Vegetable growers who don't spray pay crews to pull single weeds from among the crop. An integrator that fits out one machine at a time for one grower needs a field weeding robot that straddles the bed, finds each weed and pulls it. Between trials its people move sensors and controls about with hand tools. Their recognition software runs on a 120 V mini-tower computer (330 x 300 x 150 mm, 6 kg, 250 W), which must ride along.

The robot works outdoors in dry weather, among dust and stones. Anyone beside it, or at the headland with a transmitter, must be able to stop it. Stopped or dead, it must stay put on a slope and hold its tool up.

The maker is a small special-machine builder with a general machine shop and a fabrication bay. Regional suppliers offer castings, mouldings, cut sheet, gears, extrusions, heat treatment, coatings and circuit boards.

| Target or limit | Value |
|---|---|
| Volume | 2 a year |
| Build cost | under $20,000 each |
| Wheelings beside the bed | 1.3 m between centres, 400 mm wide |
| Crop to pass over | 200 mm high |
| Weeds reached at one stop | circle 500 mm across, 15 mm into soil |
| Tool payload; brief pull | 1 kg; 30 N |
| Travel | 0.25 m/s, slopes to 10° |
| Headland turn | on the spot |
| Heading, also at standstill | within 1° |
| Run on one charge, 24 V chargers | 1 h |
| Width, length, height on the trailer | 2.0 x 1.9 x 1.8 m |
| Mass | 140 kg |
| Visible mark above the crop | at least 1.4 m up |
| Emergency stop | ISO 13850 |

---

I start with the loads. I allow 115 kg, so each wheel carries 115 x 9.81 / 4 = 282 N on level soil. A stiff frame has no suspension, so in a rut two diagonal wheels may carry everything, 564 N each. I add a side push of 0.6 of that, 340 N, at the ground. A 10° slope pulls with 115 x 9.81 x sin 10° = 196 N. At the tool I size for a 40 N pull, to leave something over the 30 N asked.

**Staying inside the wheelings**

The cheapest chassis has four fixed wheels and skids round. At 0.6 friction each tyre resists with 169 N, 627 mm from the robot's middle. The drive works on a lever of 657 mm, so each wheel needs 169 x 627 / 657 x 0.125 = 20 N m, and every turn tears up the headland. I steer all four wheels instead. At 43.6° every axle points at the middle and the robot turns on the spot. That costs four more motors, but the wheel drives can stay at 18 N m rated.

The steering axes stand 1,314 mm apart across and 1,253 mm along, with each tyre centred under its axis. Steering then only scrubs the contact patch: 0.6 x 564 N x 43 mm = 15 N m at the very most, against 25 N m rated and 40 peak.

A motor in line with the axle, beyond the wheel bearings, would end 120 + 162 = 282 mm from the steering axis, over the neighbouring bed. So the motor lies above the wheel and drives it by a 06B chain, 12 to 24 teeth. The axle's end is then the widest point, at 171 mm, and the cable loop hangs about 195 mm inward. The slope takes 196 x 0.125 / 4 = 6.1 N m a wheel, and soft soil at 15% of the weight adds 5.3, so 18 N m is enough. At 138°/s the 125 mm tyre gives 0.30 m/s.

The wheel hangs on a crank of 25 x 3 mm steel tube and bought elbows, TIG-welded in a jig. A casting would need a pattern for eight pieces a year. The hardest-worked section is the axle where it steps down to 15 mm at the inner bearing: 564 N x 52 mm + 340 N x 125 mm = 72 N m on 330 mm³, or 218 MPa. Normalised C45 yields at 305 MPa, so it stands that as a rare event. Ordinary running gives 44 MPa. But the step is drawn sharp: it needs a radius, and a fatigue sum with its notch.

Above the crank a 25 mm shaft and the steering coupling pinned on its top turn in two pillow blocks 255 mm apart. A shoulder on the coupling bears under the upper bearing's inner ring, so the robot's weight never reaches the gearhead. Spring pins through a sleeve join shaft and crank, so a whole wheel unit drops off downward. A pin in the coupling meets a steel stop at ±105°, which protects the cable loop if the search for home starts the wrong way.

**A frame that can be rearranged**

A welded tube frame would weigh less, but the integrator would have to drill it for every new sensor. T-slot profile needs only saw, drill and tap at two machines a year, and whatever is clamped to its slots can slide. The two beams, 1,740 mm long, and the four rails are 25.4 x 50.8 mm, standing on edge, with their underside at 721 mm. Posts and braces are 25.4 mm square. Each leg has a 10 mm plate, a post, and a long and a short knee brace in both directions. Nut bars spread the leg screws along the slot lips.

**Pulling without carrying the motors**

A bridge with three slides would have to move a 2 kg gearmotor about with its vertical slide, and its guides would lie open to dust. I choose a delta arm, whose three motors stay on a fixed plate. Only about 2.7 kg moves.

The upper arms are 470 mm and the forearms 730 mm. For a circle of 600 mm, with the points 20 mm in the soil, the farthest wrist lies 340 mm in and 728 mm down from its shoulder. That is 803 mm of the 1,200 available. With the arms level, the claw's case clears the ground by 225 mm.

At the circle's edge one shoulder takes about four fifths of the load: 0.8 x (40 + 7) N x 0.47 m = 18 N m, and about 20 with the arm's own weight. The motor gives 27 N m peak. Holding 1 kg takes about 11 N m even if one shoulder bears it all. The rated torque is 18 N m and the brake holds 0.5 x 30 = 15.

The claw is a standard servo with one gear pair and two stainless steel jaws that open about 49 mm. At stall each jaw presses with 3.2 / 2 / 0.045 = 36 N. Grooves in the jaws must do the rest.

**Making and buying**

The cost aim settles the motors: all eleven gearmotors share one NEMA 23 outline, with ratios of 47, 15 and 30. It also rules out tooling. Most flat parts are laser-cut, and trays and switch brackets are folded too. Pieces with true bores or seats are milled or turned, such as the axle block, whose two bearing seats are bored in one pass. Shelves are routed plywood, and the receiver's mount is printed. Bearings, wheels, chains, rod ends and all electrics except the control board and the harnesses are bought.

**Power, and stopping**

The 24 V, 50 Ah battery feeds the drives directly and the computer through an inverter. One contactor feeds every drive. The two mushroom buttons, the radio stop and the control board's own transistor lie in series with its coil. The logic fuse is fed ahead of the contactor and shares no link bar with the drives. When power goes, brakes hold 0.5 x 15 x 2 = 15 N m at each wheel, 480 N in all against the slope's 196.

Each leg has its own fused cable, taped down a brace. The wheel motor's white cable crosses the steering axis in a hanging loop. The claw's lead unplugs at the delta plate.

I build the frame first, then each leg's plate, post, braces and steering spindle. The cranks go on from below with axle, motor and chain already fitted. Delta plate, masts and bridge follow, then the arms, shelves and harnesses, with the battery connected last. The chain is tensioned from the tray's slots.

**What I can promise**

- Wheelings: met in size. Driving straight, the axle's end stays 178 mm from their centre, against 200, and the cable loop, at about 190, hangs higher than the crop. Whether steering errors stay within 22 mm is to be tested.
- Crop height: met, 225 mm with the arms level.
- Reach: met, 600 mm and 20 mm deep. Outside the circle a forearm can meet the deck's bearer, and only the controller prevents that; stops for the shoulders have to be worked out.
- Payload: met. Pull: the shoulders manage 40 N; the grip on a wet stem is to be tested, and below 30 N the servo must be stronger.
- Computer: met, on its own shelf, with a 600 W inverter for its 250 W.
- Speed, slope and turn on the spot: met by calculation, 0.30 m/s at rated speed.
- Heading: two antennas 1,055 mm apart turn a 10 mm error into 0.5°; to be tested.
- Run: the charge is enough. Everything at its rating draws 39.5 A, so 50 Ah lasts 1.27 h. But the battery's 40 A fuse should carry only about 30 A for long. The hour's true draw has to be worked out, or fuse, protection board and leads enlarged. Whether the chargers suit LiFePO4 is to be asked of the buyer.
- Size: met, 1.74 m wide, 1.50 m long with wheels straight (about 1.60 turned) and 1.55 m high.
- Mass: 115 kg is an estimate; to be weighed.
- Visible mark: the height is met, with a pole to 1.55 m. It is painted bright orange, since plain black would hardly stand out; how well it shows is to be tested.
- Emergency stop: missed for now. Buttons and transmitter each cut all drives, and each mast has a button in the same loop; with one alone, someone on the other side would have to walk round or use the transmitter. But there is only one contactor, and the board looks for welded contacts only before a start. A second one must go in series, each checked on its own; its place on the deck and the board's inputs for that check have to be worked out. ISO 13850 is still to be assessed.
- Volume: met without tooling. Cost: not costed; parts and hours have to be priced. Common motors, sawn profile, bought elbows and plywood serve it.

I accept some weak spots. The motor sprocket's teeth sit at the shaft's tip, where the chain pulls 18 / 0.0365 = 490 N at rated torque and 820 N at peak, at or over what such gearheads usually allow. The brake holds through that shaft too, so the gearhead must be one rated for 820 N at the teeth, which may cost more; whether one comes in the common outline is still to be checked. The brakes must fit in the common 162 mm motor length, which is tight for a bought unit; a maker has to confirm one. The wheel cable bends to about 40 mm at full lock, under five times its thickness, so it is a wearing part. Its loop needs more room, or a cable rated for that bend. A dead robot can't be pushed until the chains are opened, and then nothing holds it on a slope. So the need to stay put is missed while a dead robot is moved. A sprung hand switch with a plug-in battery must free the wheel brakes instead, and set them when let go; how it joins the brake leads without feeding the wheel controllers has to be worked out. The computer and deck are open, so rain stops work. Dust gets in too, so the need to work among dust is missed. Both need covers, with a way through for the air that carries off the computer's 250 W, and the computer's cooling under a filter has to be tested. The chains run open to stones and hands, and need guards.

To the buyer: the model that follows doesn't yet contain the second contactor, a wheel gearhead rated for the chain, the brake release, the axle's radius, the shoulder stops, a wheel cable fit for its bend, the covers or the chain guards. I can't release it until the first four are put right and the open sums above are done. The rest must be done before it works in a field.

design.py (build123d, millimetres) builds the pieces and their assembly, and ends with product, the parts list, where each made piece names the folder of its shop programs. Its other words: bodies: what moves as one, the first standing still; joins: how the copies of a body hold; joints: a tree, each at 0 in the pose drawn; stops: copies that meet at the end of a range; loops: pins that close a linkage; couples: gears, screws, belts and cables; rolls: how it runs on the floor; order: each copy with the way it comes from, and how far; show: about six seconds of the product at work; along: threaded on before the wire is fixed; digs: goes into the ground; yearly: how many are made in a year; spec: the ratings, loads, sizes and flows of such a product; drives: what moves each axis; tools: tool points with their payload; harnesses: wires and cables with their ends, holds and runs, cut to length. Part 1 of 5:

FILE: design.py
"""Field weeding robot: a T-slot gantry on four steered, chain-driven wheels, with a rotary delta arm and a claw."""

import functools
import math
from collections import defaultdict

from build123d import *


X, Y, Z = Vector(1, 0, 0), Vector(0, 1, 0), Vector(0, 0, 1)
STANDING = (Align.CENTER, Align.CENTER, Align.MIN)
ROOT2 = math.sqrt(2)

# Stock and screws
PLATE, SPLICE_T, SHEET, THIN, PLY, PAD = 10, 5, 3, 2, 9, 2
M3_CLEAR, M4_CLEAR, M5_CLEAR, M6_CLEAR, M10_CLEAR = 3.4, 4.5, 5.5, 6.6, 11
PILOT, EAR_HOLE, EAR = 2.5, 4, 2  # for 3.5 mm tapping screws
LEAD_IN = 0.5

# T-slot profile, 10 series: 1010 and 1020
P = 25.4
SLOT, LIP, CAVITY, SLOT_DEEP, WEB = 6.5, 2.2, 14, 8.2, 2.2
CORE_HOLE, PROFILE_R = 5, 1.5
SCORE_AT, SCORE_W, SCORE_DEEP = 7.6, 2.4, 0.2
END_TAP = 18  # M6
END_WASHER_D, END_WASHER_T = 18, 1.6  # ISO 7093: spans the slot's cavity under an end screw's head
BRACE_SEAT, BRACE_BORE = 6, 10  # counterbores square to the mitres

# Frame
TOP = 772
UNDER, MID, UPPER_SLOT, LOWER_SLOT = TOP - 2 * P, TOP - P, TOP - P / 2, TOP - 1.5 * P
BEAM_L, OUTER_Y = 1740, 580
INNER_Y, BEAM_Y = OUTER_Y - P, OUTER_Y - P / 2
LEG_X, RAIL_X = 657, 575
RAIL_FACE = RAIL_X - P / 2
LONG_RUN, SHORT_RUN, TIE_RUN = 295, 133, 386  # from the corner to the middle of each mitre
STRUT_AT, STRUT_L, BEARER_AT = 194, 500, 300
STRUT_ROOT = Vector(RAIL_FACE, TIE_RUN - INNER_Y, LOWER_SLOT) + (-X - Y) * (STRUT_AT / ROOT2) + (Y - X) * (P / 2 / ROOT2)
BEARER_ROOT = STRUT_ROOT + (Y - X) * (BEARER_AT / ROOT2) + (X + Y) * (P / 2 / ROOT2)
BEARER_L = (RAIL_FACE - BEARER_ROOT.X) * ROOT2
CORNER, CORNER_H, CORNER_HOLE = 30, 48, 18
BATTERY_BEARERS, BATTERY_BEARER_L = (-180, 210), 130
SENSOR_POST_Y, SENSOR_POST_L, COMPASS_Z, COMPASS_EARS = -50, 195, 556, 22
POLE_X, POLE_D, POLE_WALL, POLE_FOOT = -462, 25, 1.5, 700
POLE_L = 765
POLE_FOOT_L, POLE_SPIGOT, POLE_SEAT = 85, 50, 1.5

# Masts and bridge
MAST_Y, MAST_LEAN, KNEE_Z, MAST_TOP, BRIDGE_Z = -72, 16, 1030, 1250, 1031
LEAN = Vector(-math.sin(math.radians(MAST_LEAN)), 0, math.cos(math.radians(MAST_LEAN)))
MAST_LEG_L = (KNEE_Z - TOP) / LEAN.Z
KNEE_SHIFT = P / 2 / LEAN.Z - P / 2
MAST_X = RAIL_X + LEAN.X * MAST_LEG_L - KNEE_SHIFT
BRIDGE_L = 2 * MAST_X - P
STRIP_W, STRIP_HOLES = 25, (P / 2, 1.5 * P, 2.5 * P)
FOOT_HOLES, FOOT_L, FOOT_SCREW = (P, 2 * P, 3 * P), 36, 24
POST_X = -33
ANTENNA_OUT, ANTENNA_D, ANTENNA_H, ANTENNA_SOCKET = 27, 116, 46, 38
ANTENNA_THREAD = 15.875  # 5/8-11 UNC survey thread
STOP_Z, STOP_OUT, STOP_AXIS, STOP_SCREWS = 1122, 63, 25, 12
STOP_HOLE = 22.3  # IEC 60947-5-1 panel hole
RECEIVER_X, RECEIVER_L, RECEIVER_W, RECEIVER_HOLES = -132, 100, 38, (88, 28)
MOUNT_T, MOUNT_BOSS, MOUNT_SCREWS = 4, 5, ((-25, P / 2), (25, -P / 2))
WHIP_AT, WHIP_L = (-55, -2, 6), 132

# Gearmotor: NEMA 23 stepper with a 52 mm planetary gearhead; lengths from the output face
FRAME_SQ, GEAR_D, MOTOR_SCREWS = 57, 52, 47.14
CAP_END, RING_END, NECK_END, ADAPTOR_END, STATOR_END, MOTOR_END = 12, 58, 64, 92, 142, 162
OUT_D, OUT_L, KEY_W, KEY_TOP, KEYWAY_TOP = 12, 30, 4, 7.5, 7.8  # DIN 6885 key
ROTOR_D, ROTOR_BEARING, JOURNAL = 35, 22, 17
NOSE_D, NOSE_H, FACE_SCREWS, FACE_TAP = 32, 1.5, 40, 8  # the gearhead's pilot, and the circle and depth of its four M4 holes
BRAKE_D, BRAKE_L = 46, 25  # spring-applied, on the rotor's shaft inside the adaptor
HOOD_H, HOOD_END = 14, 17  # a wheel motor's leads leave a hood on its rear cap, toward the gearhead
STEER_RATIO, WHEEL_RATIO, SHOULDER_RATIO = 47, 15, 30
STRAP_AT, SHOULDER_STRAP_AT, STRAP_W, STRAP_WALL, STRAP_FOOT, STRAP_HOLE, STRAP_END = 79, 84, 15, 6, 8, 42, 48.5
CROWN_HOLE, CROWN_BOSS = 4.5, (10, 5)  # in straps and saddles; width and height of the boss on a steering strap
STRAP_PLAY, STRAP_PAD_L, STRAP_SQUEEZE = 0.4, 48, 0.4  # the feet seat hard and squeeze a rubber pad by 20%

# Leg: u outward from the steering axis, v toward the middle of the robot
LEG_W, LEG_TOP, LEG_BOTTOM = 140, 828, 398
BLOCK_H, BLOCK_L, BLOCK_W, BLOCK_BOLTS, BLOCK_FOOT, BLOCK_R, BLOCK_BODY = 36.5, 140, 38, 105, 15, 34.5, 25  # UCP205
INSERT_SEAT, INSERT_W, INSERT_RIM, INSERT_SHORT, INSERT_LONG, GRUB_AT = 52, 17, 33.7, 14.3, 19.8, 15.8
AXIS_Y = OUTER_Y + PLATE + BLOCK_H
UPPER_BLOCK, LOWER_BLOCK, STEER_FACE = 679, 424, 712
BEAM_SCREWS, POST_SCREWS = 58, (461, 545)
NUT_BAR, NUT_BAR_END = (10, 4, 0.5), 8  # bright flat bar in the slot, tapped for two screws: it spreads a leg's load along the lips
NUT_BARS = {"Beam nut bar": 2 * BEAM_SCREWS, "Short nut bar": POST_SCREWS[1] - POST_SCREWS[0], "Brace nut bar": LONG_RUN - SHORT_RUN}
PACKER_T = BLOCK_H - FRAME_SQ / 2  # each is faced to the gap that its motor leaves when it hangs free in the coupling
PIPE, PIPE_WALL, SHAFT_D = 25, 3, 24.98
SHAFT_FOOT, SHAFT_TOP, PIN_Z, PIN_D, PIN_L, LONG_PIN_L = 354, 646, 624, 6, 32, 40
COUPLING_D, COUPLING_FOOT, COUPLING_TOP, COUPLING_SCREW = 33, 604, 709, 703.5
LOCK, LOCK_Z, LOCK_PIN_TIP, LOCK_W, LOCK_SCREW, LOCK_TAP = 105, 653, 24, 52, 20, 12  # a pin in the coupling meets the steering stop at full lock
COLLAR_D, COLLAR_H, FLAG_L, HOME_Z, SWITCH_FACE = 37, 14, 8, 592, 25  # the switch stands 1.2 off the flag screw
HOME_BRACKET_U, HOME_BRACKET_Z, HOME_BRACKET_H, HOME_SCREW_U = 30, 565, 100, 52
SWITCH_D, SWITCH_L, SWITCH_HOLE = 8, 45, 8.5  # M8 x 1 barrel
BOX_U, BOX_Z, BOX_SIZE, BOX_EARS, BOX_SOCKETS = -47, 575, (44, 96, 55), 56, 24
BOX_SOCKET = Vector(BOX_U - BOX_SIZE[0] / 2 - 2, BLOCK_H - 28, BOX_Z)
CABLE_HOLE, CABLE_HOLE_U, CABLE_HOLE_V = 20, -255, 100  # through the shelves

# Wheel carrier
TYRE_R, TYRE_W, RIM_R, BEAD_R, LUGS, LUG_H = 125, 86, 65, 57, 16, 8
RIM_DISC, DISH_R, DISH_BLEND, VALVE_AT, VALVE_L = 3, 50, 10, 42, 18
TRAY_Z, TRAY_IN, TRAY_OUT, TRAY_FRONT, TRAY_BACK, TRAY_NOTCH = 270, -52, 120, -32, 135, (58, 22)
TRAY_BEARER, TRAY_BEARER_T = ((62, 4, 1), (104, 4), (TRAY_OUT, 22), (TRAY_OUT, 120), (100, 120), (62, 40)), 6
GUSSET_L, GUSSET_H, GUSSET_TURN = 100, 56, 10  # from the drop tube under the bearer, beside the cradle's screws
CRADLE_U, CRADLE_L, CRADLE_H, CRADLE_SCREW, CRADLE_TAP = 111, 90, 26, 25, 9  # the outer lip is screwed on and slides with the motor
SLIDE, SLIDE_AT, SLIDE_W = 10, 3.5, 6  # slots that set the chain from 0.6 slack to 3.6 of take-up
WALL_TOP, WALL_BACK = 375, 92
GLAND_V, GLAND_Z, GLAND_THREAD, GLAND_BORE = 34, 356, 20, 9.2  # M20 x 1.5
ELBOW_BEND, ELBOW_END, ELBOW_D, ELBOW_BAND = 17, 29, 31, 35
CRANK_Z, CRANK_U = TRAY_Z + ELBOW_BAND / 2, 82
SLEEVE_D, SLEEVE_L, STAY_SCREWS, STAY_W, STAY_H = 34, 68, 12, 20, 40
SLEEVE_PINS = 24  # above and below the butt: they carry the steering torque
SADDLE_W, SADDLE_R, SADDLE_HOLE, SADDLE_END, SADDLE_FOOT = 15, 16.5, 21.5, 26.5, 7
CLINCH_HOLE = 6.4  # M5 self-clinching nuts under the tray
AXLE_BLOCK_IN, AXLE_BLOCK_OUT, AXLE_BLOCK_W, AXLE_BLOCK_TOP, SOCKET_FLOOR, DROP_PIN = 54, 120, 42, 45, 18, 32
DROP_SOCKET, BEARING_SEAT = 25.1, 31.98
FLANGE_GAP = 0.5  # the second bearing is pressed in by both rings until it meets the spacer, so the nut loads no balls
BEARING_BORE, BEARING_D, BEARING_W, BEARING_RIM, FLANGE_D, FLANGE_W = 15, 32, 9, 20.4, 35, 2  # flanged 6002
HUB_IN, HUB_OUT, HUB_D, HUB_BORE, HUB_SEAT = -26, 30, 28, 16, 15.96
HUB_CAP_D, HUB_CAP_T, HUB_CAP_EDGE, SUNK_HEAD = 27, 6, 1.5, 2.24  # ISO 10642: the head is 2.24 d across
AXLE_SEAT, AXLE_COLLAR, AXLE_THREAD, AXLE_ENDS, AXLE_RELIEF, AXLE_TAP = 14.98, 20, 12, (HUB_IN + 1, 171), (9.4, 3.5), 15
SPACER_D, SPACER_BORE, AXLE_KEY, AXLE_KEY_L, KEY_SUNK = 20, 15.25, 5, 16, 3
WHEEL_KEY_U, SPROCKET_KEY_U, KEYSEAT_L = 5, 136, AXLE_KEY_L + 0.2
DRIVE_FACE, SPROCKET_U, SPROCKET_L, TOOTH_W, SPROCKET_SCREW = 122, 127, 24, 5.3, 8
CHAIN_PITCH, ROLLER, CHAIN_INNER, CHAIN_PLATE, CHAIN_H = 9.525, 6.35, 5.72, 1.3, 8.2  # ISO 606 06B-1
LINKS, SMALL_TEETH, LARGE_TEETH, CHAIN_CENTRES = 58, 12, 24, 189.65
CHAIN_U = SPROCKET_U + SPROCKET_L - TOOTH_W / 2
DRIVE_Z = TRAY_Z + FRAME_SQ / 2
DRIVE_V = math.sqrt(CHAIN_CENTRES ** 2 - (DRIVE_Z - TYRE_R) ** 2)

# Delta arm: r outward from its centre, t along the shoulder axis
DELTA_Y, ARM_ANGLES = 85, {"front": -90, "right": 30, "left": 150}
BASE_TOP = MID + PLATE
SHOULDER_Z = BASE_TOP + FRAME_SQ / 2
SHOULDER_R, UPPER_ARM, FOREARM, WRIST_R, ROD_SPACING = 90, 470, 730, 50, 84
PLATFORM_Z = SHOULDER_Z - math.sqrt(FOREARM ** 2 - (SHOULDER_R + UPPER_ARM - WRIST_R) ** 2)
BASE_LOBE = ((182, -19), (64, -19), (64, 20), (152, 20), (152, 174), (94, 212), (64, 212), (44, 168))
BASE_WINDOW, BASE_SCREWS = 80, (350, 488)
SHOULDER_FACE, HUB_SQ, HUB_TAIL, HUB_NOSE, SOCKET = 30, 32, 18, 48, 30
HUB_REACH = SHOULDER_FACE - PLATE - 1
SLIT, CLAMP_AT, CLAMP_SCREWS = 1.6, 12, (3.5, 13.5)  # two M5 screws draw the hub's slit tail shut on the shaft
BRACKET_BORE, BRACKET_SCREWS, BRACKET_PINS, FACE_SEAT, FACE_SEAT_D = 22, 23, 13, 4.5, 8
DOWEL_D, DOWEL_L, DOWEL_SEAT = 4, 16, 3.97  # pressed into the delta plate
DOWEL_DEPTH, DOWEL_SLOT = DOWEL_L - PLATE + 1, 6  # in the bracket a hole places one dowel, and a slot lines up the other
ARM_D, ARM_WALL, GLUE_GAP = 25, 1.5, 0.25
CAP_D, CAP_L, CAP_EDGE, BAR_D, BAR_SEAT = 44, 28, 1, 12, 11.96
CAP_SPIGOT, CAP_HOLLOW = ARM_D - 2 * ARM_WALL - GLUE_GAP, 16
BALL_D, BALL_W, BALL_BORE, RACE_D, RACE_W, EYE_D, EYE_W, EYE_STUD, EYE_THREAD = 13, 8, 8, 16, 5, 24, 6, 42, 8  # ISO 12240-4 series E, size 8
JOINT_W, JOINT_TAP, CONE_D, CONE_NECK, CONE_BORE, CONE_SPIGOT = 28, 14, 9.6, 6, 4.1, (8.02, 3.5)  # a cone on each side of the ball lets the eye tilt 39 degrees
BAR_L = ROD_SPACING - JOINT_W
ROD_D, ROD_WALL, INSERT_AT, INSERT_HEAD, INSERT_L, INSERT_TAP = 12, 1, 29, 15, 32, 15
ARM_SWITCH_D, ARM_SWITCH_L, ARM_SWITCH_NOSE, ARM_SWITCH_HOLE = 12, 60, 7, 12.5  # M12 x 1 barrel
ARM_SWITCH_H, ARM_BRACKET_W, ARM_BRACKET_H, ARM_BRACKET_SCREW = 33, 20, 55, 40
ARM_SWITCH_FACE = SHOULDER_R + UPPER_ARM + CAP_L / 2 + 2  # an 8 mm switch is sure of aluminium within 2.5 mm
PLATFORM_T, PLATFORM_LUG, PLATFORM_BLEND = 12, 7, 40
CAMERA_AT, CAMERA_SIZE, CAMERA_SCREWS = (85, -57), (90, 25, 25), 22.5

# Claw: a servo lies under the platform's left lug and turns two jaws through a pair of gears in a closed case
MODULE, TEETH, BACKLASH, GEAR_W, GEAR_HUB_D = 0.8, 29, 0.12, 6, 8
SERVO_L, SERVO_W, SERVO_AXIS, SERVO_EAR, SERVO_EARS, SERVO_HOLES, SERVO_UP, SERVO_DOWN = 40.4, 20, 10.1, 2.5, 54.5, (10, 49.5), 10, 26.7
HORN_TOP, HORN_SCREWS, HORN_HOLE, HORN_RECESS = 16.8, 7, 3.2, (6, 2.5)
CASE_W, CASE_H, CASE_R, CASE_POCKET, CASE_DEEP, CASE_WALL, SERVO_PLATE_T = 62, 32, 4, (50, 26, 11), 18, 10, 6
CASE_SCREWS, CASE_TAP, CLAW_SCREWS = (53, 24), 11, 22
BUSH_D, BUSH_BORE, JAW_SHAFT, JAW_PIN, JAW_PLAY = 8, 6, 5.96, 2, 0.5
JAW_X, JAW_L, JAW_T, JAW_HUB, JAW_TIP = MODULE * TEETH / 2, 55, 10, 16, 1.5
GRIP_L, GROOVES, GROOVE_PITCH, GROOVE_DEEP = 21, 5, 3, 0.8
JAW_FOLD, JAW_OPEN = 90, 25  # degrees from shut: folded flat under the platform to travel, and 50 mm open for a weed

# Shelves and what stands on them: middle, size, and screw holes from the middle
DECK_Z = MID + PLY
DECK_OUTLINE = ((305, -553), (561, -553), (561, 250), (514, 250), (305, 41))
PC_SHELF_OUTLINE = ((-561, -553), (-180, -553), (-180, -135), (-561, -135))
BATTERY_SHELF_OUTLINE = ((-200, 332), (230, 332), (230, OUTER_Y), (-200, OUTER_Y))
PC_AT, PC_SIZE, PC_BEZEL, PC_SCREWS = (-317, -322), (300, 295, 147), 18, ((-120, -120), (40, -120), (40, 120))
PC_INLET = (107, 95)
PC_FEET = ((-122, 20), (-122, 128), (116, 20), (116, 128))
BATTERY_AT, BATTERY_SIZE = (18, 480), (350, 200, 160)
INVERTER_AT, INVERTER_SIZE = (-42, 472), (244, 150, 56)
EARTH_STUD, EARTH_X = (62, 12), 290
INVERTER_POSTS, OUTLET_Y, PLUG_D, PLUG_L = (20, 50), -35, 34, 46
ISOLATOR_X, ISOLATOR_SIZE, ISOLATOR_EARS, ISOLATOR_PITCH = 330, (60, 50, 45), ((-37, P / 2), (37, -P / 2)), 18  # behind the rear beam
STRAPS_X, WEBBING = (-92, 106), (38, 1.5)
TIE_MOUNT, TIE_MOUNT_H = 19, 4.6
BANDS_U, BAND = (-215, -170), (15, 0.4)  # tape round each leg's long brace holds its leads
FUSE_WAYS, FUSE_PITCH, STRIP_PITCH = 12, 13, 12
FUSE_BAY_W, FUSE_BAY_DEEP = 10, 12  # a terminal's room between its barriers
FUSE_LINKS, LOGIC_WAY = {2: (1, 2, 3), 5: (4, 5, 6), 8: (7, 8, 9), 10: (10, 11)}, 12  # each way that the contactor feeds, with the ways on its link bar; the logic's way is on none
LINK_X, LINK_T, LINK_BACK = -15, 1.5, 6
UNITS = {
    "Fuse block": ((478, -428), (50, 172, 24), ((0, -92), (0, 92))),
    "Negative strip": ((388, -292), (22, 144, 19), ((0, -78), (0, 78))),
    "Converter": ((428, -188), (52, 56, 28), ((-32, 0), (32, 0))),
    "Main breaker": ((503, -250), (22, 80, 70), ((-17, 0), (17, 0))),
    "Contactor": ((508, -118), (40, 56, 28), ((-26, 0), (26, 0))),
    "Radio stop receiver": ((362, 12), (26, 32, 22), ((0, -22), (0, 22))),
    "Bleed resistor": ((405, -98), (34, 14, 14), ((-10, -13), (10, 13))),
}
BOARD_AT, BOARD_SIZE, BOARD_HOLES, BOARD_HOLE, BOARD_LIFT, MODULE_X = (482, 35), (84, 130, 1.6), (74, 120), 3.7, 6, -12
BOARD_SOCKETS = {"J1": (33, -44, 90), "J2": (34, -4, 90), "J3": (34, -24, 90), "J4": (-4, -57, 0), "J5": (-35, -8, 90), "J6": (-35, -42, 90), "J7": (33, 40, 90), "J8": (34, 16, 90), "J9": (8, 57, 0)}


# ---------------------------------------------------------------- features that many pieces share

def drill(at, way, d, depth):
    """A hole from a point along a direction."""
    with Locations(Plane(at, z_dir=way)):
        Cylinder(d / 2, depth, align=STANDING, mode=Mode.SUBTRACT)


def boss(at, way, d, height):
    with Locations(Plane(at, z_dir=way)):
        Cylinder(d / 2, height, align=STANDING)


def block(at, size, mode=Mode.ADD):
    """A box that stands on a point."""
    with Locations(at):
        Box(*size, align=STANDING, mode=mode)


def outline(points, plane=Plane.XY, radius=0):
    """A sketch through corners (x, y) or (x, y, corner radius)."""
    turning = sum(a[0] * b[1] - b[0] * a[1] for a, b in zip(points, [*points[1:], points[0]]))
    with BuildSketch(plane) as sketch:
        Polygon(*[p[:2] for p in points[::1 if turning > 0 else -1]], align=None)
        for x, y, *own in points:
            if r := own[0] if own else radius:
                fillet(sketch.vertices().sort_by_distance((x, y, 0))[0], r)
    return sketch.sketch


def turned(points, mode=Mode.ADD):
    """Revolves a half section of (radius, z) corners about z."""
    revolve(outline(points, Plane.XZ), axis=Axis.Z, mode=mode)


def bent_section(line, t, plane=Plane.XZ, radius=None):
    """Sheet t thick on the left of a line with square corners; the inside radius is t unless given."""
    points, r = [Vector(*p) for p in line], radius or t
    lefts = [Z.cross((b - a).normalized()) for a, b in zip(points, points[1:])]
    near, far = [(points[0], 0)], [(points[0] + lefts[0] * t, 0)]
    for p, before, after in zip(points[1:], lefts, lefts[1:]):
        outside = before.cross(after).Z > 0
        near.append((p, r + t if outside else r))
        far.append((p + (before + after) * t, r if outside else r + t))
    corners = [*near, (points[-1], 0), (points[-1] + lefts[-1] * t, 0), *far[::-1]]
    return outline([(p.X, p.Y, r) for p, r in corners], plane)


def keyway(width, top, start, length):
    """A keyway toward +x in a bore along z."""
    block((top / 2, 0, start), (top, width, length), Mode.SUBTRACT)


def hexagon(across, start, height, mode=Mode.ADD):
    with BuildSketch(Plane.XY.offset(start)) as sketch:
        RegularPolygon(across / 2, 6, major_radius=False)
    extrude(sketch.sketch, amount=height, mode=mode)


def tube(d, wall, length):
    with BuildPart() as part:
        with BuildSketch():
            Circle(d / 2)
            Circle(d / 2 - wall, mode=Mode.SUBTRACT)
        extrude(amount=length)
    return part.part


# ---------------------------------------------------------------- frame

@functools.cache
def profile_section(cells):
    """The 1010 (one cell) or 1020 (two cells) T-slot section."""
    half, web = P / 2, WEB / ROOT2
    floor = half - SLOT_DEEP
    side = [(SLOT / 2, half), (SLOT / 2, half - LIP), (CAVITY / 2, half - LIP), (CAVITY / 2, CAVITY / 2 + web), (floor - web, floor)]
    cuts = [outline(side + [(-x, y) for x, y in side[::-1]])]
    cuts += [outline([(x - SCORE_W / 2, half), (x, half - SCORE_DEEP), (x + SCORE_W / 2, half)]) for x in (-SCORE_AT, SCORE_AT)]
    waist = half - CAVITY / 2 - WEB
    quarter = [(floor - web, SLOT_DEEP), (half - waist - web, waist), (half - LIP, waist)]
    right = quarter + [(x, -y) for x, y in quarter[::-1]]
    void = outline(right + [(-x, y) for x, y in right[::-1]])
    faces = {0: (0, 90, 180, 270)} if cells == 1 else {half: (0, 90, 270), -half: (90, 180, 270)}
    with BuildSketch() as section:
        RectangleRounded(P, cells * P, PROFILE_R)
        with Locations(*[Location((0, y), turn) for y, turns in faces.items() for turn in turns]):
            add(cuts, mode=Mode.SUBTRACT)
        with Locations(*[(0, y) for y in faces]):
            Circle(CORE_HOLE / 2, mode=Mode.SUBTRACT)
        if cells == 2:
            add(void, mode=Mode.SUBTRACT)
    return section.sketch


# Cutting list: length on the centre line, cells, mitre at the start and at the end
CUTS = {
    "beam": (BEAM_L, 2, 0, 0),
    "rail": (2 * INNER_Y, 2, 0, 0),
    "bridge": (BRIDGE_L, 2, 0, 0),
    "battery bearer": (BATTERY_BEARER_L, 2, 0, 0),
    "leg post": (UNDER - LEG_BOTTOM, 1, 0, 0),
    "long brace": (LONG_RUN * ROOT2, 1, -45, 45),
    "short brace": (SHORT_RUN * ROOT2, 1, -45, 45),
    "corner tie": (TIE_RUN * ROOT2, 1, -45, 45),
    "delta strut": (STRUT_L, 1, 0, 0),
    "deck bearer": (BEARER_L, 1, 0, 45),
    "mast leg": (MAST_LEG_L, 1, MAST_LEAN, MAST_LEAN),
    "mast": (MAST_TOP - KNEE_Z, 1, 0, 0),
    "centre post": (BRIDGE_Z - P - BASE_TOP, 1, 0, 0),
    "sensor post": (SENSOR_POST_L, 1, 0, 0),
}


def sawn(name):
    """A length of profile along x from the origin; the mitres lean with z."""
    length, cells, start, end = CUTS[name]
    section = Plane.YZ.offset(-P) * profile_section(cells)
    with BuildPart() as part:
        extrude(section, amount=length + 2 * P, dir=X)
        split(bisect_by=Plane((0, 0, 0), z_dir=X.rotate(Axis.Y, start)), keep=Keep.TOP)
        split(bisect_by=Plane((length, 0, 0), z_dir=X.rotate(Axis.Y, end)), keep=Keep.BOTTOM)
    return part.part


def mitre_seat(x, way):
    """Counterbore and screw hole square to the mitre at x; way is -1 at the start, 1 at the end."""
    seat, normal = (x - way * BRACE_SEAT * ROOT2, 0, 0), Vector(way, 0, -1)
    drill(seat, -normal, BRACE_BORE, P)
    drill(seat, normal, M5_CLEAR, P)


def beam(screws):
    with BuildPart() as part:
        add(sawn("beam"))
        for x in screws:
            for z in (-P / 2, P / 2):
                drill((BEAM_L / 2 + x, -P / 2, z), Y, M6_CLEAR, P)
    return part.part


def make_front_beam():
    return beam((-LEG_X, LEG_X))


def make_rear_beam():
    return beam((-LEG_X, LEG_X, *BATTERY_BEARERS))


def make_inner_rail():
    return sawn("rail")


def make_outer_rail():
    with BuildPart() as part:
        add(sawn("rail"))
        for z in (-P / 2, P / 2):
            drill((0, 0, z), X, 6, END_TAP)
            drill((2 * INNER_Y, 0, z), -X, 6, END_TAP)
    return part.part


def make_bridge():
    with BuildPart() as part:
        add(sawn("bridge"))
        drill((0, 0, P / 2), X, 6, END_TAP)
        drill((BRIDGE_L, 0, P / 2), -X, 6, END_TAP)
    return part.part


def make_battery_bearer():
    with BuildPart() as part:
        add(sawn("battery bearer"))
        for z in (-P / 2, P / 2):
            drill((0, 0, z), X, 6, END_TAP)
    return part.part


def make_leg_post():
    return sawn("leg post")


def brace(name):
    with BuildPart() as part:
        add(sawn(name))
        mitre_seat(0, -1)
        mitre_seat(CUTS[name][0], 1)
    return part.part


def make_long_brace():
    return brace("long brace")


def make_short_brace():
    return brace("short brace")


def make_corner_tie():
    with BuildPart() as part:
        add(brace("corner tie"))
        drill((STRUT_AT, 0, P / 2), -Z, M6_CLEAR, P)
    return part.part


def make_delta_strut():
    with BuildPart() as part:
        add(sawn("delta strut"))
        drill((0, 0, 0), X, 6, END_TAP)
        drill((BEARER_AT, 0, P / 2), -Z, M6_CLEAR, P)
    return part.part


def make_deck_bearer():
    with BuildPart() as part:
        add(sawn("deck bearer"))
        drill((0, 0, 0), X, 6, END_TAP)
        mitre_seat(BEARER_L, 1)
    return part.part


def make_mast_leg():
    return sawn("mast leg")


def make_mast():
    with BuildPart() as part:
        add(sawn("mast"))
        drill((MAST_TOP - KNEE_Z, 0, 0), -X, 6, END_TAP)
        drill((BRIDGE_Z + P / 2 - KNEE_Z, 0, P / 2), -Z, M6_CLEAR, P)
    return part.part


def make_centre_post():
    with BuildPart() as part:
        add(sawn("centre post"))
        drill((0, 0, 0), X, 6, END_TAP)
    return part.part


def make_sensor_post():
    return sawn("sensor post")


def nut_bar(pitch, passage=0):
    """Its top bears under the slot's lips at z = 0; the slot runs along x."""
    with BuildPart() as part:
        with BuildSketch(Plane.YZ):
            RectangleRounded(*NUT_BAR, align=(Align.CENTER, Align.MAX))
        extrude(amount=pitch / 2 + NUT_BAR_END, both=True)
        with GridLocations(pitch, 0, 2, 1):
            Hole(5 / 2)
        if passage:
            Hole(passage / 2)
    return part.part


def make_beam_nut_bar():
    """The outer rail's end screw passes through its middle."""
    return nut_bar(NUT_BARS["Beam nut bar"], M6_CLEAR)


def make_short_nut_bar():
    return nut_bar(NUT_BARS["Short nut bar"])


def make_brace_nut_bar():
    return nut_bar(NUT_BARS["Brace nut bar"])


def make_corner_bracket():
    with BuildPart() as part:
        extrude(outline([(0, 0), (CORNER, 0), (CORNER, SHEET), (SHEET, SHEET), (SHEET, CORNER), (0, CORNER)], Plane.XZ), amount=CORNER_H / 2, both=True)
        for y in (-P / 2, P / 2):
            drill((CORNER_HOLE, y, 0), Z, M5_CLEAR, SHEET)
            drill((0, y, CORNER_HOLE), X, M5_CLEAR, SHEET)
    return part.part


def make_joining_strip():
    with BuildPart() as part:
        with BuildSketch():
            RectangleRounded(3 * P - 4, STRIP_W, 2)
            with GridLocations(P, 0, 3, 1):
                Circle(M5_CLEAR / 2, mode=Mode.SUBTRACT)
        extrude(amount=SPLICE_T)
    return part.part


SPLICE_ABOVE = [Z * s for s in STRIP_HOLES]
SPLICE_BELOW = [X * KNEE_SHIFT - LEAN * s for s in STRIP_HOLES]


def make_knee_splice():
    half, length = STRIP_W / 2, 3 * P
    end, across = X * KNEE_SHIFT - LEAN * length, Y.cross(LEAN) * half
    corners = [(-half, length), (-half, 0), ((end - across).X, (end - across).Z), ((end + across).X, (end + across).Z), (half, 3), (half, length)]
    with BuildPart() as part:
        extrude(outline(corners, Plane.XZ, 2), amount=SPLICE_T / 2, both=True)
        for hole in SPLICE_ABOVE + SPLICE_BELOW:
            drill(hole - Y * (SPLICE_T / 2), Y, M5_CLEAR, SPLICE_T)
    return part.part


def make_right_mast_foot():
    half, straight = STRIP_W / 2, 3 * SPLICE_T + 1
    end, across = LEAN * (FOOT_HOLES[-1] + P / 2), Y.cross(LEAN) * half
    front = [(-half, 0), (half, 0), (half, straight), ((end + across).X, (end + across).Z, 2), ((end - across).X, (end - across).Z, 2), (-half, straight)]
    with BuildPart() as part:
        extrude(bent_section([(-FOOT_L, 0), (0, 0), (0, 4 * P)], SPLICE_T, Plane.YZ, 2 * SPLICE_T), amount=2 * P, both=True)
        extrude(outline(front, Plane.XZ), amount=2 * FOOT_L, both=True, mode=Mode.INTERSECT)
        for s in FOOT_HOLES:
            drill(LEAN * s, -Y, M5_CLEAR, SPLICE_T)
        drill((0, -FOOT_SCREW, 0), Z, M5_CLEAR, SPLICE_T)
    return part.part


def make_left_mast_foot():
    return mirror(make_right_mast_foot(), Plane.YZ)


def make_antenna_plate():
    with BuildPart() as part:
        extrude(outline([(-P / 2, -P / 2, 2), (ANTENNA_OUT + 17, -18, 12), (ANTENNA_OUT + 17, 18, 12), (-P / 2, P / 2, 2)]), amount=SPLICE_T)
        drill((0, 0, 0), Z, M6_CLEAR, SPLICE_T)
        drill((ANTENNA_OUT, 0, 0), Z, 16.5, SPLICE_T)
    return part.part


def make_stop_bracket():
    with BuildPart() as part:
        extrude(bent_section([(STOP_OUT, -STOP_AXIS - 19), (STOP_OUT, SHEET), (-P / 2, SHEET)], SHEET, Plane.XY), amount=21, both=True)
        drill((STOP_OUT, -STOP_AXIS, 0), -X, STOP_HOLE, SHEET)
        for z in (-STOP_SCREWS, STOP_SCREWS):
            drill((0, 0, z), Y, M5_CLEAR, SHEET)
    return part.part


def make_receiver_mount():
    with BuildPart() as part:
        with BuildSketch():
            with Locations((10, 0)):
                RectangleRounded(RECEIVER_L + 24, RECEIVER_W + 4, 3)
            with Locations(*MOUNT_SCREWS):
                Circle(M5_CLEAR / 2, mode=Mode.SUBTRACT)
        extrude(amount=MOUNT_T)
        block((RECEIVER_L / 2 + 11, 0, 0), (16, RECEIVER_W, MOUNT_T + MOUNT_BOSS + 3))  # guards the board's end
        with GridLocations(*RECEIVER_HOLES, 2, 2):
            Cylinder(4.5, MOUNT_T + MOUNT_BOSS, align=STANDING)
            Cylinder(1.4, MOUNT_T + MOUNT_BOSS, align=STANDING, mode=Mode.SUBTRACT)
    return part.part


def make_marker_pole():
    return tube(POLE_D, POLE_WALL, POLE_L)


SPIGOT_D = POLE_D - 2 * POLE_WALL - GLUE_GAP
POLE_SCREWS = [(POLE_D / 2, 0, z - POLE_FOOT) for z in (LOWER_SLOT, UPPER_SLOT)]


def make_pole_foot():
    with BuildPart() as part:
        Cylinder(POLE_D / 2, POLE_FOOT_L, align=STANDING)
        Cylinder(SPIGOT_D / 2, POLE_FOOT_L + POLE_SPIGOT, align=STANDING)
        rims = part.edges().filter_by(GeomType.CIRCLE).group_by(Axis.Z)
        chamfer(rims[0] + rims[-1], LEAD_IN)
        for mouth in POLE_SCREWS:
            drill(mouth, -X, BRACE_BORE, POLE_SEAT)
            drill(mouth, -X, M5_CLEAR, POLE_D)
    return part.part


def on_tie(s):
    return Vector(RAIL_FACE, TIE_RUN - INNER_Y, MID) - (X + Y) * (s / ROOT2)


def on_strut(s):
    return STRUT_ROOT + (Y - X) * (s / ROOT2) + Z * (P / 2)


def on_bearer(s):
    return BEARER_ROOT + (X + Y) * (s / ROOT2) + Z * (P / 2)


# Shelf screws on the right-hand members; the computer shelf takes them mirrored
DECK_SCREWS = {"tie": (on_tie(30), on_tie(330)), "strut": (on_strut(120),), "bearer": (on_bearer(200), on_bearer(400))}
PC_SHELF_SCREWS = {"tie": (on_tie(30), on_tie(505)), "strut": (on_strut(205),)}
BATTERY_SHELF_SCREWS = [446 + k * NUT_BARS["Short nut bar"] for k in range(2)]


def shelf(corners, screws, pilots, side=0):
    with BuildPart() as part:
        extrude(outline(corners, radius=3), amount=PLY)
        if side:
            drill((side * (LEG_X + CABLE_HOLE_U), CABLE_HOLE_V - AXIS_Y, 0), Z, CABLE_HOLE, PLY)
        for x, y in screws:
            drill((x, y, 0), Z, M5_CLEAR, PLY)
        for x, y in pilots:
            drill((x, y, 0), Z, PILOT, PLY)
    return part.part


BOARD_SCREWS = [(BOARD_AT[0] + i * BOARD_HOLES[0] / 2, BOARD_AT[1] + j * BOARD_HOLES[1] / 2) for i in (-1, 1) for j in (-1, 1)]


def make_wiring_deck():
    pilots = [(x + i, y + j) for (x, y), _, ears in UNITS.values() for i, j in ears] + BOARD_SCREWS
    return shelf(DECK_OUTLINE, [(p.X, p.Y) for points in DECK_SCREWS.values() for p in points], pilots, 1)


def make_computer_shelf():
    pilots = [(PC_AT[0] + i, PC_AT[1] + j) for i, j in PC_SCREWS]
    return shelf(PC_SHELF_OUTLINE, [(-p.X, p.Y) for points in PC_SHELF_SCREWS.values() for p in points], pilots, -1)


def make_battery_shelf():
    return shelf(BATTERY_SHELF_OUTLINE, [(x, y) for x in BATTERY_BEARERS for y in BATTERY_SHELF_SCREWS], [])


def make_control_board():
    with BuildPart() as part:
        with BuildSketch():
            Rectangle(*BOARD_SIZE[:2])
            with GridLocations(*BOARD_HOLES, 2, 2):
                Circle(BOARD_HOLE / 2, mode=Mode.SUBTRACT)
        extrude(amount=BOARD_SIZE[2])
    return part.part


# ---------------------------------------------------------------- leg

HOME_SCREWS = (HOME_BRACKET_Z - 11, HOME_BRACKET_Z + 11)
STRAP_Z = STEER_FACE + STRAP_AT


def make_leg_plate():
    """x is u and z the height over the ground; turned over, it serves the other hand."""
    slots = (LOWER_SLOT, UPPER_SLOT)
    with BuildPart() as part:
        with BuildSketch(Plane.XZ):
            with Locations((0, (LEG_TOP + LEG_BOTTOM) / 2)):
                RectangleRounded(LEG_W, LEG_TOP - LEG_BOTTOM, 2)
            with Locations(*[(s * BLOCK_BOLTS / 2, z) for s in (-1, 1) for z in (LOWER_BLOCK, UPPER_BLOCK)]):
                Circle(M10_CLEAR / 2, mode=Mode.SUBTRACT)
            with Locations(*[(0, z) for z in slots]):
                Circle(M6_CLEAR / 2, mode=Mode.SUBTRACT)
            with Locations(*[(s * BEAM_SCREWS, z) for s in (-1, 1) for z in slots], *[(0, z) for z in POST_SCREWS], *[(s * LOCK_SCREW, LOCK_Z) for s in (-1, 1)]):
                Circle(M5_CLEAR / 2, mode=Mode.SUBTRACT)
            with Locations(*[(s * STRAP_HOLE, STRAP_Z) for s in (-1, 1)], *[(BOX_U, BOX_Z + s * BOX_EARS) for s in (-1, 1)], *[(HOME_SCREW_U, z) for z in HOME_SCREWS]):
                Circle(5 / 2, mode=Mode.SUBTRACT)
        extrude(amount=PLATE / 2, both=True)
    return part.part


def make_motor_packer():
    with BuildPart() as part:
        with BuildSketch():
            RectangleRounded(STRAP_W + 6, 2 * STRAP_END + 4, 2)
            with GridLocations(0, 2 * STRAP_HOLE, 1, 2):
                Circle(M5_CLEAR / 2, mode=Mode.SUBTRACT)
        extrude(amount=PACKER_T)
    return part.part


def motor_strap(with_boss):
    half, crown = (FRAME_SQ + STRAP_PLAY) / 2, FRAME_SQ + PAD - STRAP_SQUEEZE
    outside, top, (boss_w, boss_h) = half + STRAP_WALL, crown + STRAP_WALL, CROWN_BOSS
    side = [(half, crown, 2), (half, 0), (STRAP_END, 0), (STRAP_END, STRAP_FOOT, 1), (outside, STRAP_FOOT, 2), (outside, top, 5)]
    if with_boss:
        side += [(boss_w / 2, top, 1), (boss_w / 2, top + boss_h, 1)]
    with BuildPart() as part:
        extrude(outline(side + [(-p[0], *p[1:]) for p in side[::-1]], Plane.YZ), amount=STRAP_W / 2, both=True)
        for y in (-STRAP_HOLE, STRAP_HOLE):
            drill((0, y, 0), Z, M5_CLEAR, STRAP_FOOT)
        drill((0, 0, crown), Z, CROWN_HOLE, STRAP_WALL + boss_h)
    return part.part


def make_motor_strap():
    return motor_strap(with_boss=False)


def make_steering_strap():
    return motor_strap(with_boss=True)


def make_strap_pad():
    with BuildPart() as part:
        Box(STRAP_W, STRAP_PAD_L, PAD, align=STANDING)
    return part.part


def round_bar(length):
    with BuildPart() as part:
        Cylinder(SHAFT_D / 2, length, align=STANDING)
        chamfer(part.edges().filter_by(GeomType.CIRCLE), LEAD_IN)
    return part.part


def make_steering_shaft():
    with BuildPart() as part:
        add(round_bar(SHAFT_TOP - SHAFT_FOOT))
        drill((-PIPE / 2, 0, STAY_SCREWS), X, 6, PIPE)
        drill((0, -PIPE / 2, SLEEVE_PINS), Y, PIN_D, PIPE)
        drill((-PIPE / 2, 0, PIN_Z - SHAFT_FOOT), X, PIN_D, PIPE)
    return part.part


RISER_L = SHAFT_FOOT - CRANK_Z - ELBOW_BEND


def make_riser():
    with BuildPart() as part:
        add(round_bar(RISER_L))
        drill((-PIPE / 2, 0, RISER_L - STAY_SCREWS), X, 6, PIPE)
        drill((0, -PIPE / 2, RISER_L - SLEEVE_PINS), Y, PIN_D, PIPE)
    return part.part


COUPLING_L = COUPLING_TOP - COUPLING_FOOT
COUPLING_SHOULDER = UPPER_BLOCK - INSERT_SHORT - COUPLING_FOOT  # carries the robot's weight into the upper bearing
COUPLING_SOCKET = SHAFT_TOP - COUPLING_FOOT


def make_steering_coupling():
    with BuildPart() as part:
        Cylinder(COUPLING_D / 2, COUPLING_SHOULDER, align=STANDING)
        Cylinder(SHAFT_D / 2, COUPLING_L, align=STANDING)
        drill((0, 0, 0), Z, PIPE, COUPLING_SOCKET)
        drill((0, 0, 0), Z, OUT_D, COUPLING_L)
        rims = part.edges().filter_by(GeomType.CIRCLE).group_by(Axis.Z)
        chamfer(rims[0] + rims[-1], LEAD_IN)
        keyway(KEY_W, KEYWAY_TOP, 0, COUPLING_L)
        drill((-COUPLING_D / 2, 0, PIN_Z - COUPLING_FOOT), X, PIN_D, COUPLING_D)
        drill((0, -COUPLING_D / 2, LOCK_Z - COUPLING_FOOT), Y, PIN_D, COUPLING_D)
        drill((0, 0, COUPLING_SCREW - COUPLING_FOOT), X, 3, PIPE)
    return part.part


def make_steering_stop():
    """A saddle behind the coupling, about the steering axis; the pin's side lands on one horn or the other."""
    half, slope = LOCK_W / 2, math.radians(LOCK - 90)
    middle = PIN_D / 2 / math.cos(slope)
    horn = middle + half * math.tan(slope)
    with BuildPart() as part:
        extrude(outline([(0, middle), (half, horn, 2), (half, BLOCK_H), (-half, BLOCK_H), (-half, horn, 2)]), amount=PLATE / 2, both=True)
        Cylinder(COUPLING_D / 2 + 1, PLATE, mode=Mode.SUBTRACT)
        for x in (-LOCK_SCREW, LOCK_SCREW):
            drill((x, BLOCK_H, 0), -Y, 5, LOCK_TAP)
    return part.part


def ring(d, bore, length, edge=LEAD_IN):
    with BuildPart() as part:
        add(tube(d, (d - bore) / 2, length))
        chamfer(part.edges().filter_by(GeomType.CIRCLE), edge)
    return part.part


def make_home_collar():
    with BuildPart() as part:
        add(ring(COLLAR_D, PIPE, COLLAR_H))
        drill((0, 0, COLLAR_H / 2), X, 6, COLLAR_D)
    return part.part


def make_steering_switch_bracket():
    with BuildPart() as part:
        extrude(bent_section([(0, BLOCK_H + 16), (0, 0), (LEG_W / 2 - HOME_BRACKET_U - 3, 0)], THIN), amount=HOME_BRACKET_H / 2, both=True)
        for z in HOME_SCREWS:
            drill((HOME_SCREW_U - HOME_BRACKET_U, z - HOME_BRACKET_Z, 0), Z, M5_CLEAR, THIN)
        for s in (-1, 1):  # one hole for each hand
            drill((0, s * (HOME_Z - HOME_BRACKET_Z), BLOCK_H), X, SWITCH_HOLE, THIN)
    return part.part


def make_carrier_sleeve():
    with BuildPart() as part:
        add(ring(SLEEVE_D, PIPE, SLEEVE_L))
        for s in (-1, 1):
            drill((0, 0, SLEEVE_L / 2 + s * STAY_SCREWS), -X, M6_CLEAR, SLEEVE_D)
            drill((0, -SLEEVE_D / 2, SLEEVE_L / 2 + s * SLEEVE_PINS), Y, PIN_D, SLEEVE_D)
    return part.part


def make_stay_block():
    wall = TRAY_IN + SHEET
    with BuildPart() as part:
        extrude(outline([(wall, -STAY_W / 2), (-15, -STAY_W / 2), (-15, STAY_W / 2), (wall, STAY_W / 2)]), amount=STAY_H / 2, both=True)
        Cylinder(SLEEVE_D / 2, STAY_H, mode=Mode.SUBTRACT)
        for z in (-STAY_SCREWS, STAY_SCREWS):
            drill((wall, 0, z), X, M6_CLEAR, -wall)
    return part.part


def make_cross_tube():
    return tube(PIPE, PIPE_WALL, CRANK_U - 2 * ELBOW_BEND)


def make_drop_tube():
    with BuildPart() as part:
        add(tube(PIPE, PIPE_WALL, CRANK_Z - ELBOW_BEND - TYRE_R - SOCKET_FLOOR))
        drill((-PIPE / 2, 0, DROP_PIN - SOCKET_FLOOR), X, PIN_D, PIPE)
    return part.part


STRAP_SCREWS = [Vector(DRIVE_FACE - STRAP_AT, DRIVE_V + s * STRAP_HOLE) for s in (-1, 1)]
CRADLE_SCREWS = [Vector(CRADLE_U, DRIVE_V + s * CRADLE_SCREW) for s in (-1, 1)]


def slides(screws):
    with BuildSketch() as sketch:
        with Locations(*[p + Y * SLIDE_AT for p in screws]):
            SlotCenterToCenter(SLIDE, SLIDE_W, rotation=90)
    return sketch.sketch


def make_right_tray():
    """For the front right and rear left legs; its floor's top is z = 0."""
    notch_u, notch_v = TRAY_NOTCH
    relief = TRAY_IN + 12
    plan = [(TRAY_IN - 1, TRAY_FRONT), (notch_u, TRAY_FRONT, 6), (notch_u, notch_v, 6), (TRAY_OUT, notch_v, 8), (TRAY_OUT, TRAY_BACK, 8), (relief, TRAY_BACK, 8), (relief, WALL_BACK, 3), (TRAY_IN - 1, WALL_BACK)]
    with BuildPart() as part:
        extrude(bent_section([(TRAY_IN, WALL_TOP - TRAY_Z), (TRAY_IN, -SHEET), (TRAY_OUT + 1, -SHEET)], SHEET), amount=2 * TRAY_BACK, both=True)
        extrude(outline(plan), amount=WALL_TOP, both=True, mode=Mode.INTERSECT)
        extrude(slides(STRAP_SCREWS + CRADLE_SCREWS), amount=-SHEET, mode=Mode.SUBTRACT)
        for s in (-1, 1):
            drill((CRANK_U / 2, s * SADDLE_HOLE, 0), -Z, CLINCH_HOLE, SHEET)
            drill((TRAY_IN, 0, SHAFT_FOOT + s * STAY_SCREWS - TRAY_Z), X, M6_CLEAR, SHEET)
        drill((TRAY_IN, GLAND_V, GLAND_Z - TRAY_Z), X, GLAND_THREAD + 0.5, SHEET)
    return part.part


def make_left_tray():
    return mirror(make_right_tray(), Plane.XZ)

def make_tray_bearer():
    """Takes the chain's pull from the gearhead's nose to the outer elbow; turned over, it serves the other hand."""
    with BuildPart() as part:
        extrude(outline(TRAY_BEARER, radius=6), amount=TRAY_BEARER_T / 2, both=True)
        drill((CRANK_U, 0, -TRAY_BEARER_T), Z, ELBOW_BAND, 2 * TRAY_BEARER_T)
        extrude(slides(CRADLE_SCREWS), amount=TRAY_BEARER_T, both=True, mode=Mode.SUBTRACT)
    return part.part


def make_bearer_gusset():
    """x runs out from the drop tube's axis, z = 0 lies under the bearer; the inner corner clears the elbow and its weld."""
    root, band = PIPE / 2, ELBOW_BAND / 2 + 6
    with BuildPart() as part:
        extrude(outline([(root, -GUSSET_H), (root, -11), (band, 0), (GUSSET_L, 0), (GUSSET_L, -8, 3), (root + 8, -GUSSET_H, 3)], Plane.XZ), amount=TRAY_BEARER_T / 2, both=True)
    return part.part


def make_motor_cradle():
    half = CRADLE_L / 2
    with BuildPart() as part:
        extrude(outline([(-half, 0), (half, 0), (half, CRADLE_H, 8), (-half, CRADLE_H, 8)], Plane.YZ), amount=PLATE / 2, both=True)
        drill((-PLATE, 0, FRAME_SQ / 2), X, GEAR_D, 2 * PLATE)
        for y in (-CRADLE_SCREW, CRADLE_SCREW):
            drill((0, y, 0), Z, 5, CRADLE_TAP)
    return part.part


def make_pipe_saddle():
    """Its bore lies along z; x points up from the tray."""
    floor, neck = -ELBOW_BAND / 2, SADDLE_R - 1
    side = [(floor, SADDLE_END), (floor + SADDLE_FOOT, SADDLE_END), (floor + SADDLE_FOOT, neck, 1.6), (SADDLE_R, neck, neck - 1)]
    with BuildPart() as part:
        extrude(outline(side + [(p[0], -p[1], *p[2:]) for p in side[::-1]]), amount=SADDLE_W / 2, both=True)
        with BuildSketch():
            with Locations((-PIPE / 2, 0)):
                SlotCenterToCenter(PIPE, PIPE)
        extrude(amount=SADDLE_W, both=True, mode=Mode.SUBTRACT)
        for y in (-SADDLE_HOLE, SADDLE_HOLE):
            drill((floor, y, 0), X, M5_CLEAR, SADDLE_FOOT)
        drill((0, 0, 0), X, CROWN_HOLE, SADDLE_R)
    return part.part


AXLE_BLOCK_L = AXLE_BLOCK_OUT - AXLE_BLOCK_IN
BEARINGS_IN, BEARINGS_OUT = AXLE_BLOCK_IN - FLANGE_W, AXLE_BLOCK_OUT + FLANGE_GAP + FLANGE_W


def make_axle_block():
    """The axle lies along z; x points up."""
    half, socket = AXLE_BLOCK_W / 2, CRANK_U - AXLE_BLOCK_IN
    with BuildPart() as part:
        extrude(outline([(-half, -half, 16), (AXLE_BLOCK_TOP, -half, 3), (AXLE_BLOCK_TOP, half, 3), (-half, half, 16)]), amount=AXLE_BLOCK_L)
        drill((0, 0, 0), Z, BEARING_SEAT, AXLE_BLOCK_L)
        drill((SOCKET_FLOOR, 0, socket), X, DROP_SOCKET, AXLE_BLOCK_TOP)
        mouths = [e for e in part.edges().filter_by(GeomType.CIRCLE) if e.is_closed and abs(e.arc_center.X - SOCKET_FLOOR) > 1]
        chamfer(mouths, LEAD_IN)
        drill((DROP_PIN, -half, socket), Y, PIN_D, AXLE_BLOCK_W)
    return part.part


def axle_chain_end():
    """(radius, u) from the axle's outer end to its collar: thread, relief and seat."""
    end, thread_end, (relief_d, relief_w) = AXLE_ENDS[1], SPROCKET_U + SPROCKET_L - 4, AXLE_RELIEF
    return [(AXLE_THREAD / 2 - 1.2, end), (AXLE_THREAD / 2, end - 1.2), (AXLE_THREAD / 2, thread_end + relief_w), (relief_d / 2, thread_end + relief_w), (relief_d / 2, thread_end),
            (AXLE_SEAT / 2 - LEAD_IN, thread_end), (AXLE_SEAT / 2, thread_end - LEAD_IN), (AXLE_SEAT / 2, BEARINGS_IN), (AXLE_COLLAR / 2, BEARINGS_IN)]


AXLE_WHEEL_END = [(HUB_SEAT / 2 - LEAD_IN, AXLE_ENDS[0]), (HUB_SEAT / 2, AXLE_ENDS[0] + LEAD_IN), (HUB_SEAT / 2, HUB_OUT), (AXLE_COLLAR / 2, HUB_OUT)]
AXLE_CHAIN_END = axle_chain_end()
AXLE_KEYS = ((WHEEL_KEY_U, HUB_BORE / 2 - KEY_SUNK), (SPROCKET_KEY_U, BEARING_BORE / 2 - KEY_SUNK))


def make_axle():
    with BuildPart() as part:
        turned([(0, AXLE_ENDS[0]), *AXLE_WHEEL_END, *AXLE_CHAIN_END[::-1], (0, AXLE_ENDS[1])])
        drill((0, 0, AXLE_ENDS[0]), Z, 6, AXLE_TAP)
        for u, floor in AXLE_KEYS:
            with BuildSketch(Plane((floor, 0, u), x_dir=Z, z_dir=X)):
                SlotOverall(KEYSEAT_L, AXLE_KEY)
            extrude(amount=AXLE_KEY, mode=Mode.SUBTRACT)
    return part.part


def make_hub_cap():
    rim, bore, head = HUB_CAP_D / 2, M6_CLEAR / 2, SUNK_HEAD * 6 / 2
    with BuildPart() as part:
        turned([(bore, 0), (rim - LEAD_IN, 0), (rim, LEAD_IN), (rim, HUB_CAP_T - HUB_CAP_EDGE), (rim - HUB_CAP_EDGE, HUB_CAP_T), (head, HUB_CAP_T), (bore, HUB_CAP_T - head + bore)])
    return part.part


def make_bearing_spacer():
    return ring(SPACER_D, SPACER_BORE, BEARINGS_OUT - BEARINGS_IN - 2 * BEARING_W)


def make_sprocket_spacer():
    return ring(SPACER_D, SPACER_BORE, SPROCKET_U - BEARINGS_OUT)


# ---------------------------------------------------------------- delta arm and claw

def under_bracket(spread):
    return [(SHOULDER_R + s * spread, SHOULDER_FACE - PLATE / 2) for s in (-1, 1)]


def make_delta_plate():
    """Centred on the delta's axis; a slot lets each upper arm swing down."""
    def around(points):
        return [tuple(Vector(*p).rotate(Axis.Z, angle))[:2] for angle in ARM_ANGLES.values() for p in points]

    tapped = [(SHOULDER_R + s * STRAP_HOLE, SHOULDER_FACE + SHOULDER_STRAP_AT) for s in (-1, 1)]
    lobes = outline(around(BASE_LOBE), radius=5)
    with BuildPart() as part:
        with BuildSketch():
            add(lobes)
            Circle(BASE_WINDOW / 2, mode=Mode.SUBTRACT)
            with Locations(*around(tapped)):
                Circle(5 / 2, mode=Mode.SUBTRACT)
            with Locations(*[(side * on_strut(s).X, on_strut(s).Y - DELTA_Y) for s in BASE_SCREWS for side in (-1, 1)], *around(under_bracket(BRACKET_SCREWS))):
                Circle(M5_CLEAR / 2, mode=Mode.SUBTRACT)
            with Locations(*around(under_bracket(BRACKET_PINS))):
                Circle(DOWEL_SEAT / 2, mode=Mode.SUBTRACT)
            with Locations((POST_X, MAST_Y - DELTA_Y)):
                Circle(M6_CLEAR / 2, mode=Mode.SUBTRACT)
            with Locations(*[(CAMERA_AT[0] + s * CAMERA_SCREWS, CAMERA_AT[1] - DELTA_Y) for s in (-1, 1)]):
                Circle(M3_CLEAR / 2, mode=Mode.SUBTRACT)
        extrude(amount=PLATE)
    return part.part


def make_elbow_switch_bracket():
    """The upright's face toward the elbow lies on x = 0."""
    with BuildPart() as part:
        extrude(bent_section([(0, ARM_BRACKET_H), (0, 0), (ARM_BRACKET_SCREW + 9, 0)], SHEET, radius=2 * SHEET), amount=ARM_BRACKET_W / 2, both=True)
        drill((0, 0, ARM_SWITCH_H), X, ARM_SWITCH_HOLE, SHEET)
        drill((ARM_BRACKET_SCREW, 0, 0), Z, M5_CLEAR, SHEET)
    return part.part


FACE_HOLES = [(X * (FACE_SCREWS / 2)).rotate(Axis.Z, angle) for angle in range(45, 360, 90)]
NOSE_SEAT = NOSE_H + 0.5


def reamed_hole(d, depth):
    """A blind hole, with the drill's point beyond the reamer's end."""
    drilled, end = d / 2 - 0.1, depth + 0.5
    with BuildPart() as part:
        turned([(0, 0), (d / 2, 0), (d / 2, depth), (drilled, depth), (drilled, end), (0, end + 0.6 * drilled)])
    return part.part


def make_shoulder_bracket():
    """The gearhead's face lies on z = 0, its pilot in the recess; the foot lies toward -y."""
    half, dowel_hole = FRAME_SQ / 2, reamed_hole(DOWEL_D, DOWEL_DEPTH)
    with BuildPart() as part:
        extrude(outline([(-half, -half, 1), (half, -half, 1), (half, GEAR_D / 2, GEAR_D / 2), (-half, GEAR_D / 2, GEAR_D / 2)]), amount=-PLATE)
        drill((0, 0, 0), -Z, NOSE_D, NOSE_SEAT)
        chamfer(part.faces().sort_by(Axis.Z)[-1].inner_wires()[0].edges(), LEAD_IN)
        drill((0, 0, 0), -Z, BRACKET_BORE, PLATE)
        for hole in FACE_HOLES:
            drill(hole, -Z, M4_CLEAR, PLATE)
            drill(hole - Z * PLATE, Z, FACE_SEAT_D, FACE_SEAT)
        for s in (-1, 1):
            drill((s * BRACKET_SCREWS, -half, -PLATE / 2), Y, 5, 12)
        with Locations(Plane((-BRACKET_PINS, -half, -PLATE / 2), z_dir=Y)):
            add(dowel_hole, mode=Mode.SUBTRACT)
        with BuildSketch(Plane((BRACKET_PINS, -half, -PLATE / 2), x_dir=X, z_dir=Y)):
            SlotOverall(DOWEL_SLOT, DOWEL_D)
        extrude(amount=DOWEL_DEPTH, mode=Mode.SUBTRACT)
    return part.part


def hub_outline():
    half = HUB_SQ / 2
    return outline([(-HUB_TAIL, -half), (HUB_NOSE, -half), (HUB_NOSE, half), (-HUB_TAIL, half)], Plane.XY.offset(HUB_REACH), 1)


def make_shoulder_hub():
    """The motor shaft comes in from +z, arm and key point to +x, and the clamp screws' heads lie underneath, toward +y."""
    half = HUB_SQ / 2
    width = half + HUB_REACH
    with BuildPart() as part:
        extrude(hub_outline(), amount=-width)
        drill((0, 0, -half), Z, OUT_D, width)
        drill((HUB_NOSE, 0, 0), -X, ARM_D + GLUE_GAP, SOCKET)
        mouths = [e for e in part.edges().filter_by(GeomType.CIRCLE) if e.is_closed and abs(e.arc_center.X - HUB_NOSE + SOCKET) > 1]
        chamfer(mouths, LEAD_IN)
        keyway(KEY_W, KEYWAY_TOP, -half, width)
        block((-HUB_TAIL / 2, 0, -half), (HUB_TAIL, SLIT, width), Mode.SUBTRACT)
        for z in CLAMP_SCREWS:
            drill((-CLAMP_AT, 0, z), Y, M5_CLEAR, half)
            drill((-CLAMP_AT, 0, z), -Y, 5, half)
    return part.part


ARM_START = HUB_NOSE - SOCKET


def make_upper_arm():
    return tube(ARM_D, ARM_WALL, UPPER_ARM - ARM_START - CAP_L / 2)


def make_elbow_cap():
    """The arm lies toward -z, the bar along x; the set screw comes from above, +y."""
    half, rim, spigot, end = CAP_L / 2, CAP_D / 2, CAP_SPIGOT / 2, -CAP_L / 2 - SOCKET
    with BuildPart() as part:
        turned([(0, half), (rim - CAP_EDGE, half), (rim, half - CAP_EDGE), (rim, CAP_EDGE - half), (rim - CAP_EDGE, -half), (spigot, -half), (spigot, end + LEAD_IN), (spigot - LEAD_IN, end), (0, end)])
        drill((0, 0, end), Z, CAP_HOLLOW, SOCKET)
        drill((-rim, 0, 0), X, BAR_D, CAP_D)
        drill((0, 0, 0), Y, 6, rim)
    return part.part


def make_elbow_bar():
    with BuildPart() as part:
        Cylinder(BAR_SEAT / 2, BAR_L)
        chamfer(part.edges().filter_by(GeomType.CIRCLE), LEAD_IN)
        for s in (-1, 1):
            drill((0, 0, s * BAR_L / 2), Z * -s, 4, JOINT_TAP)
    return part.part
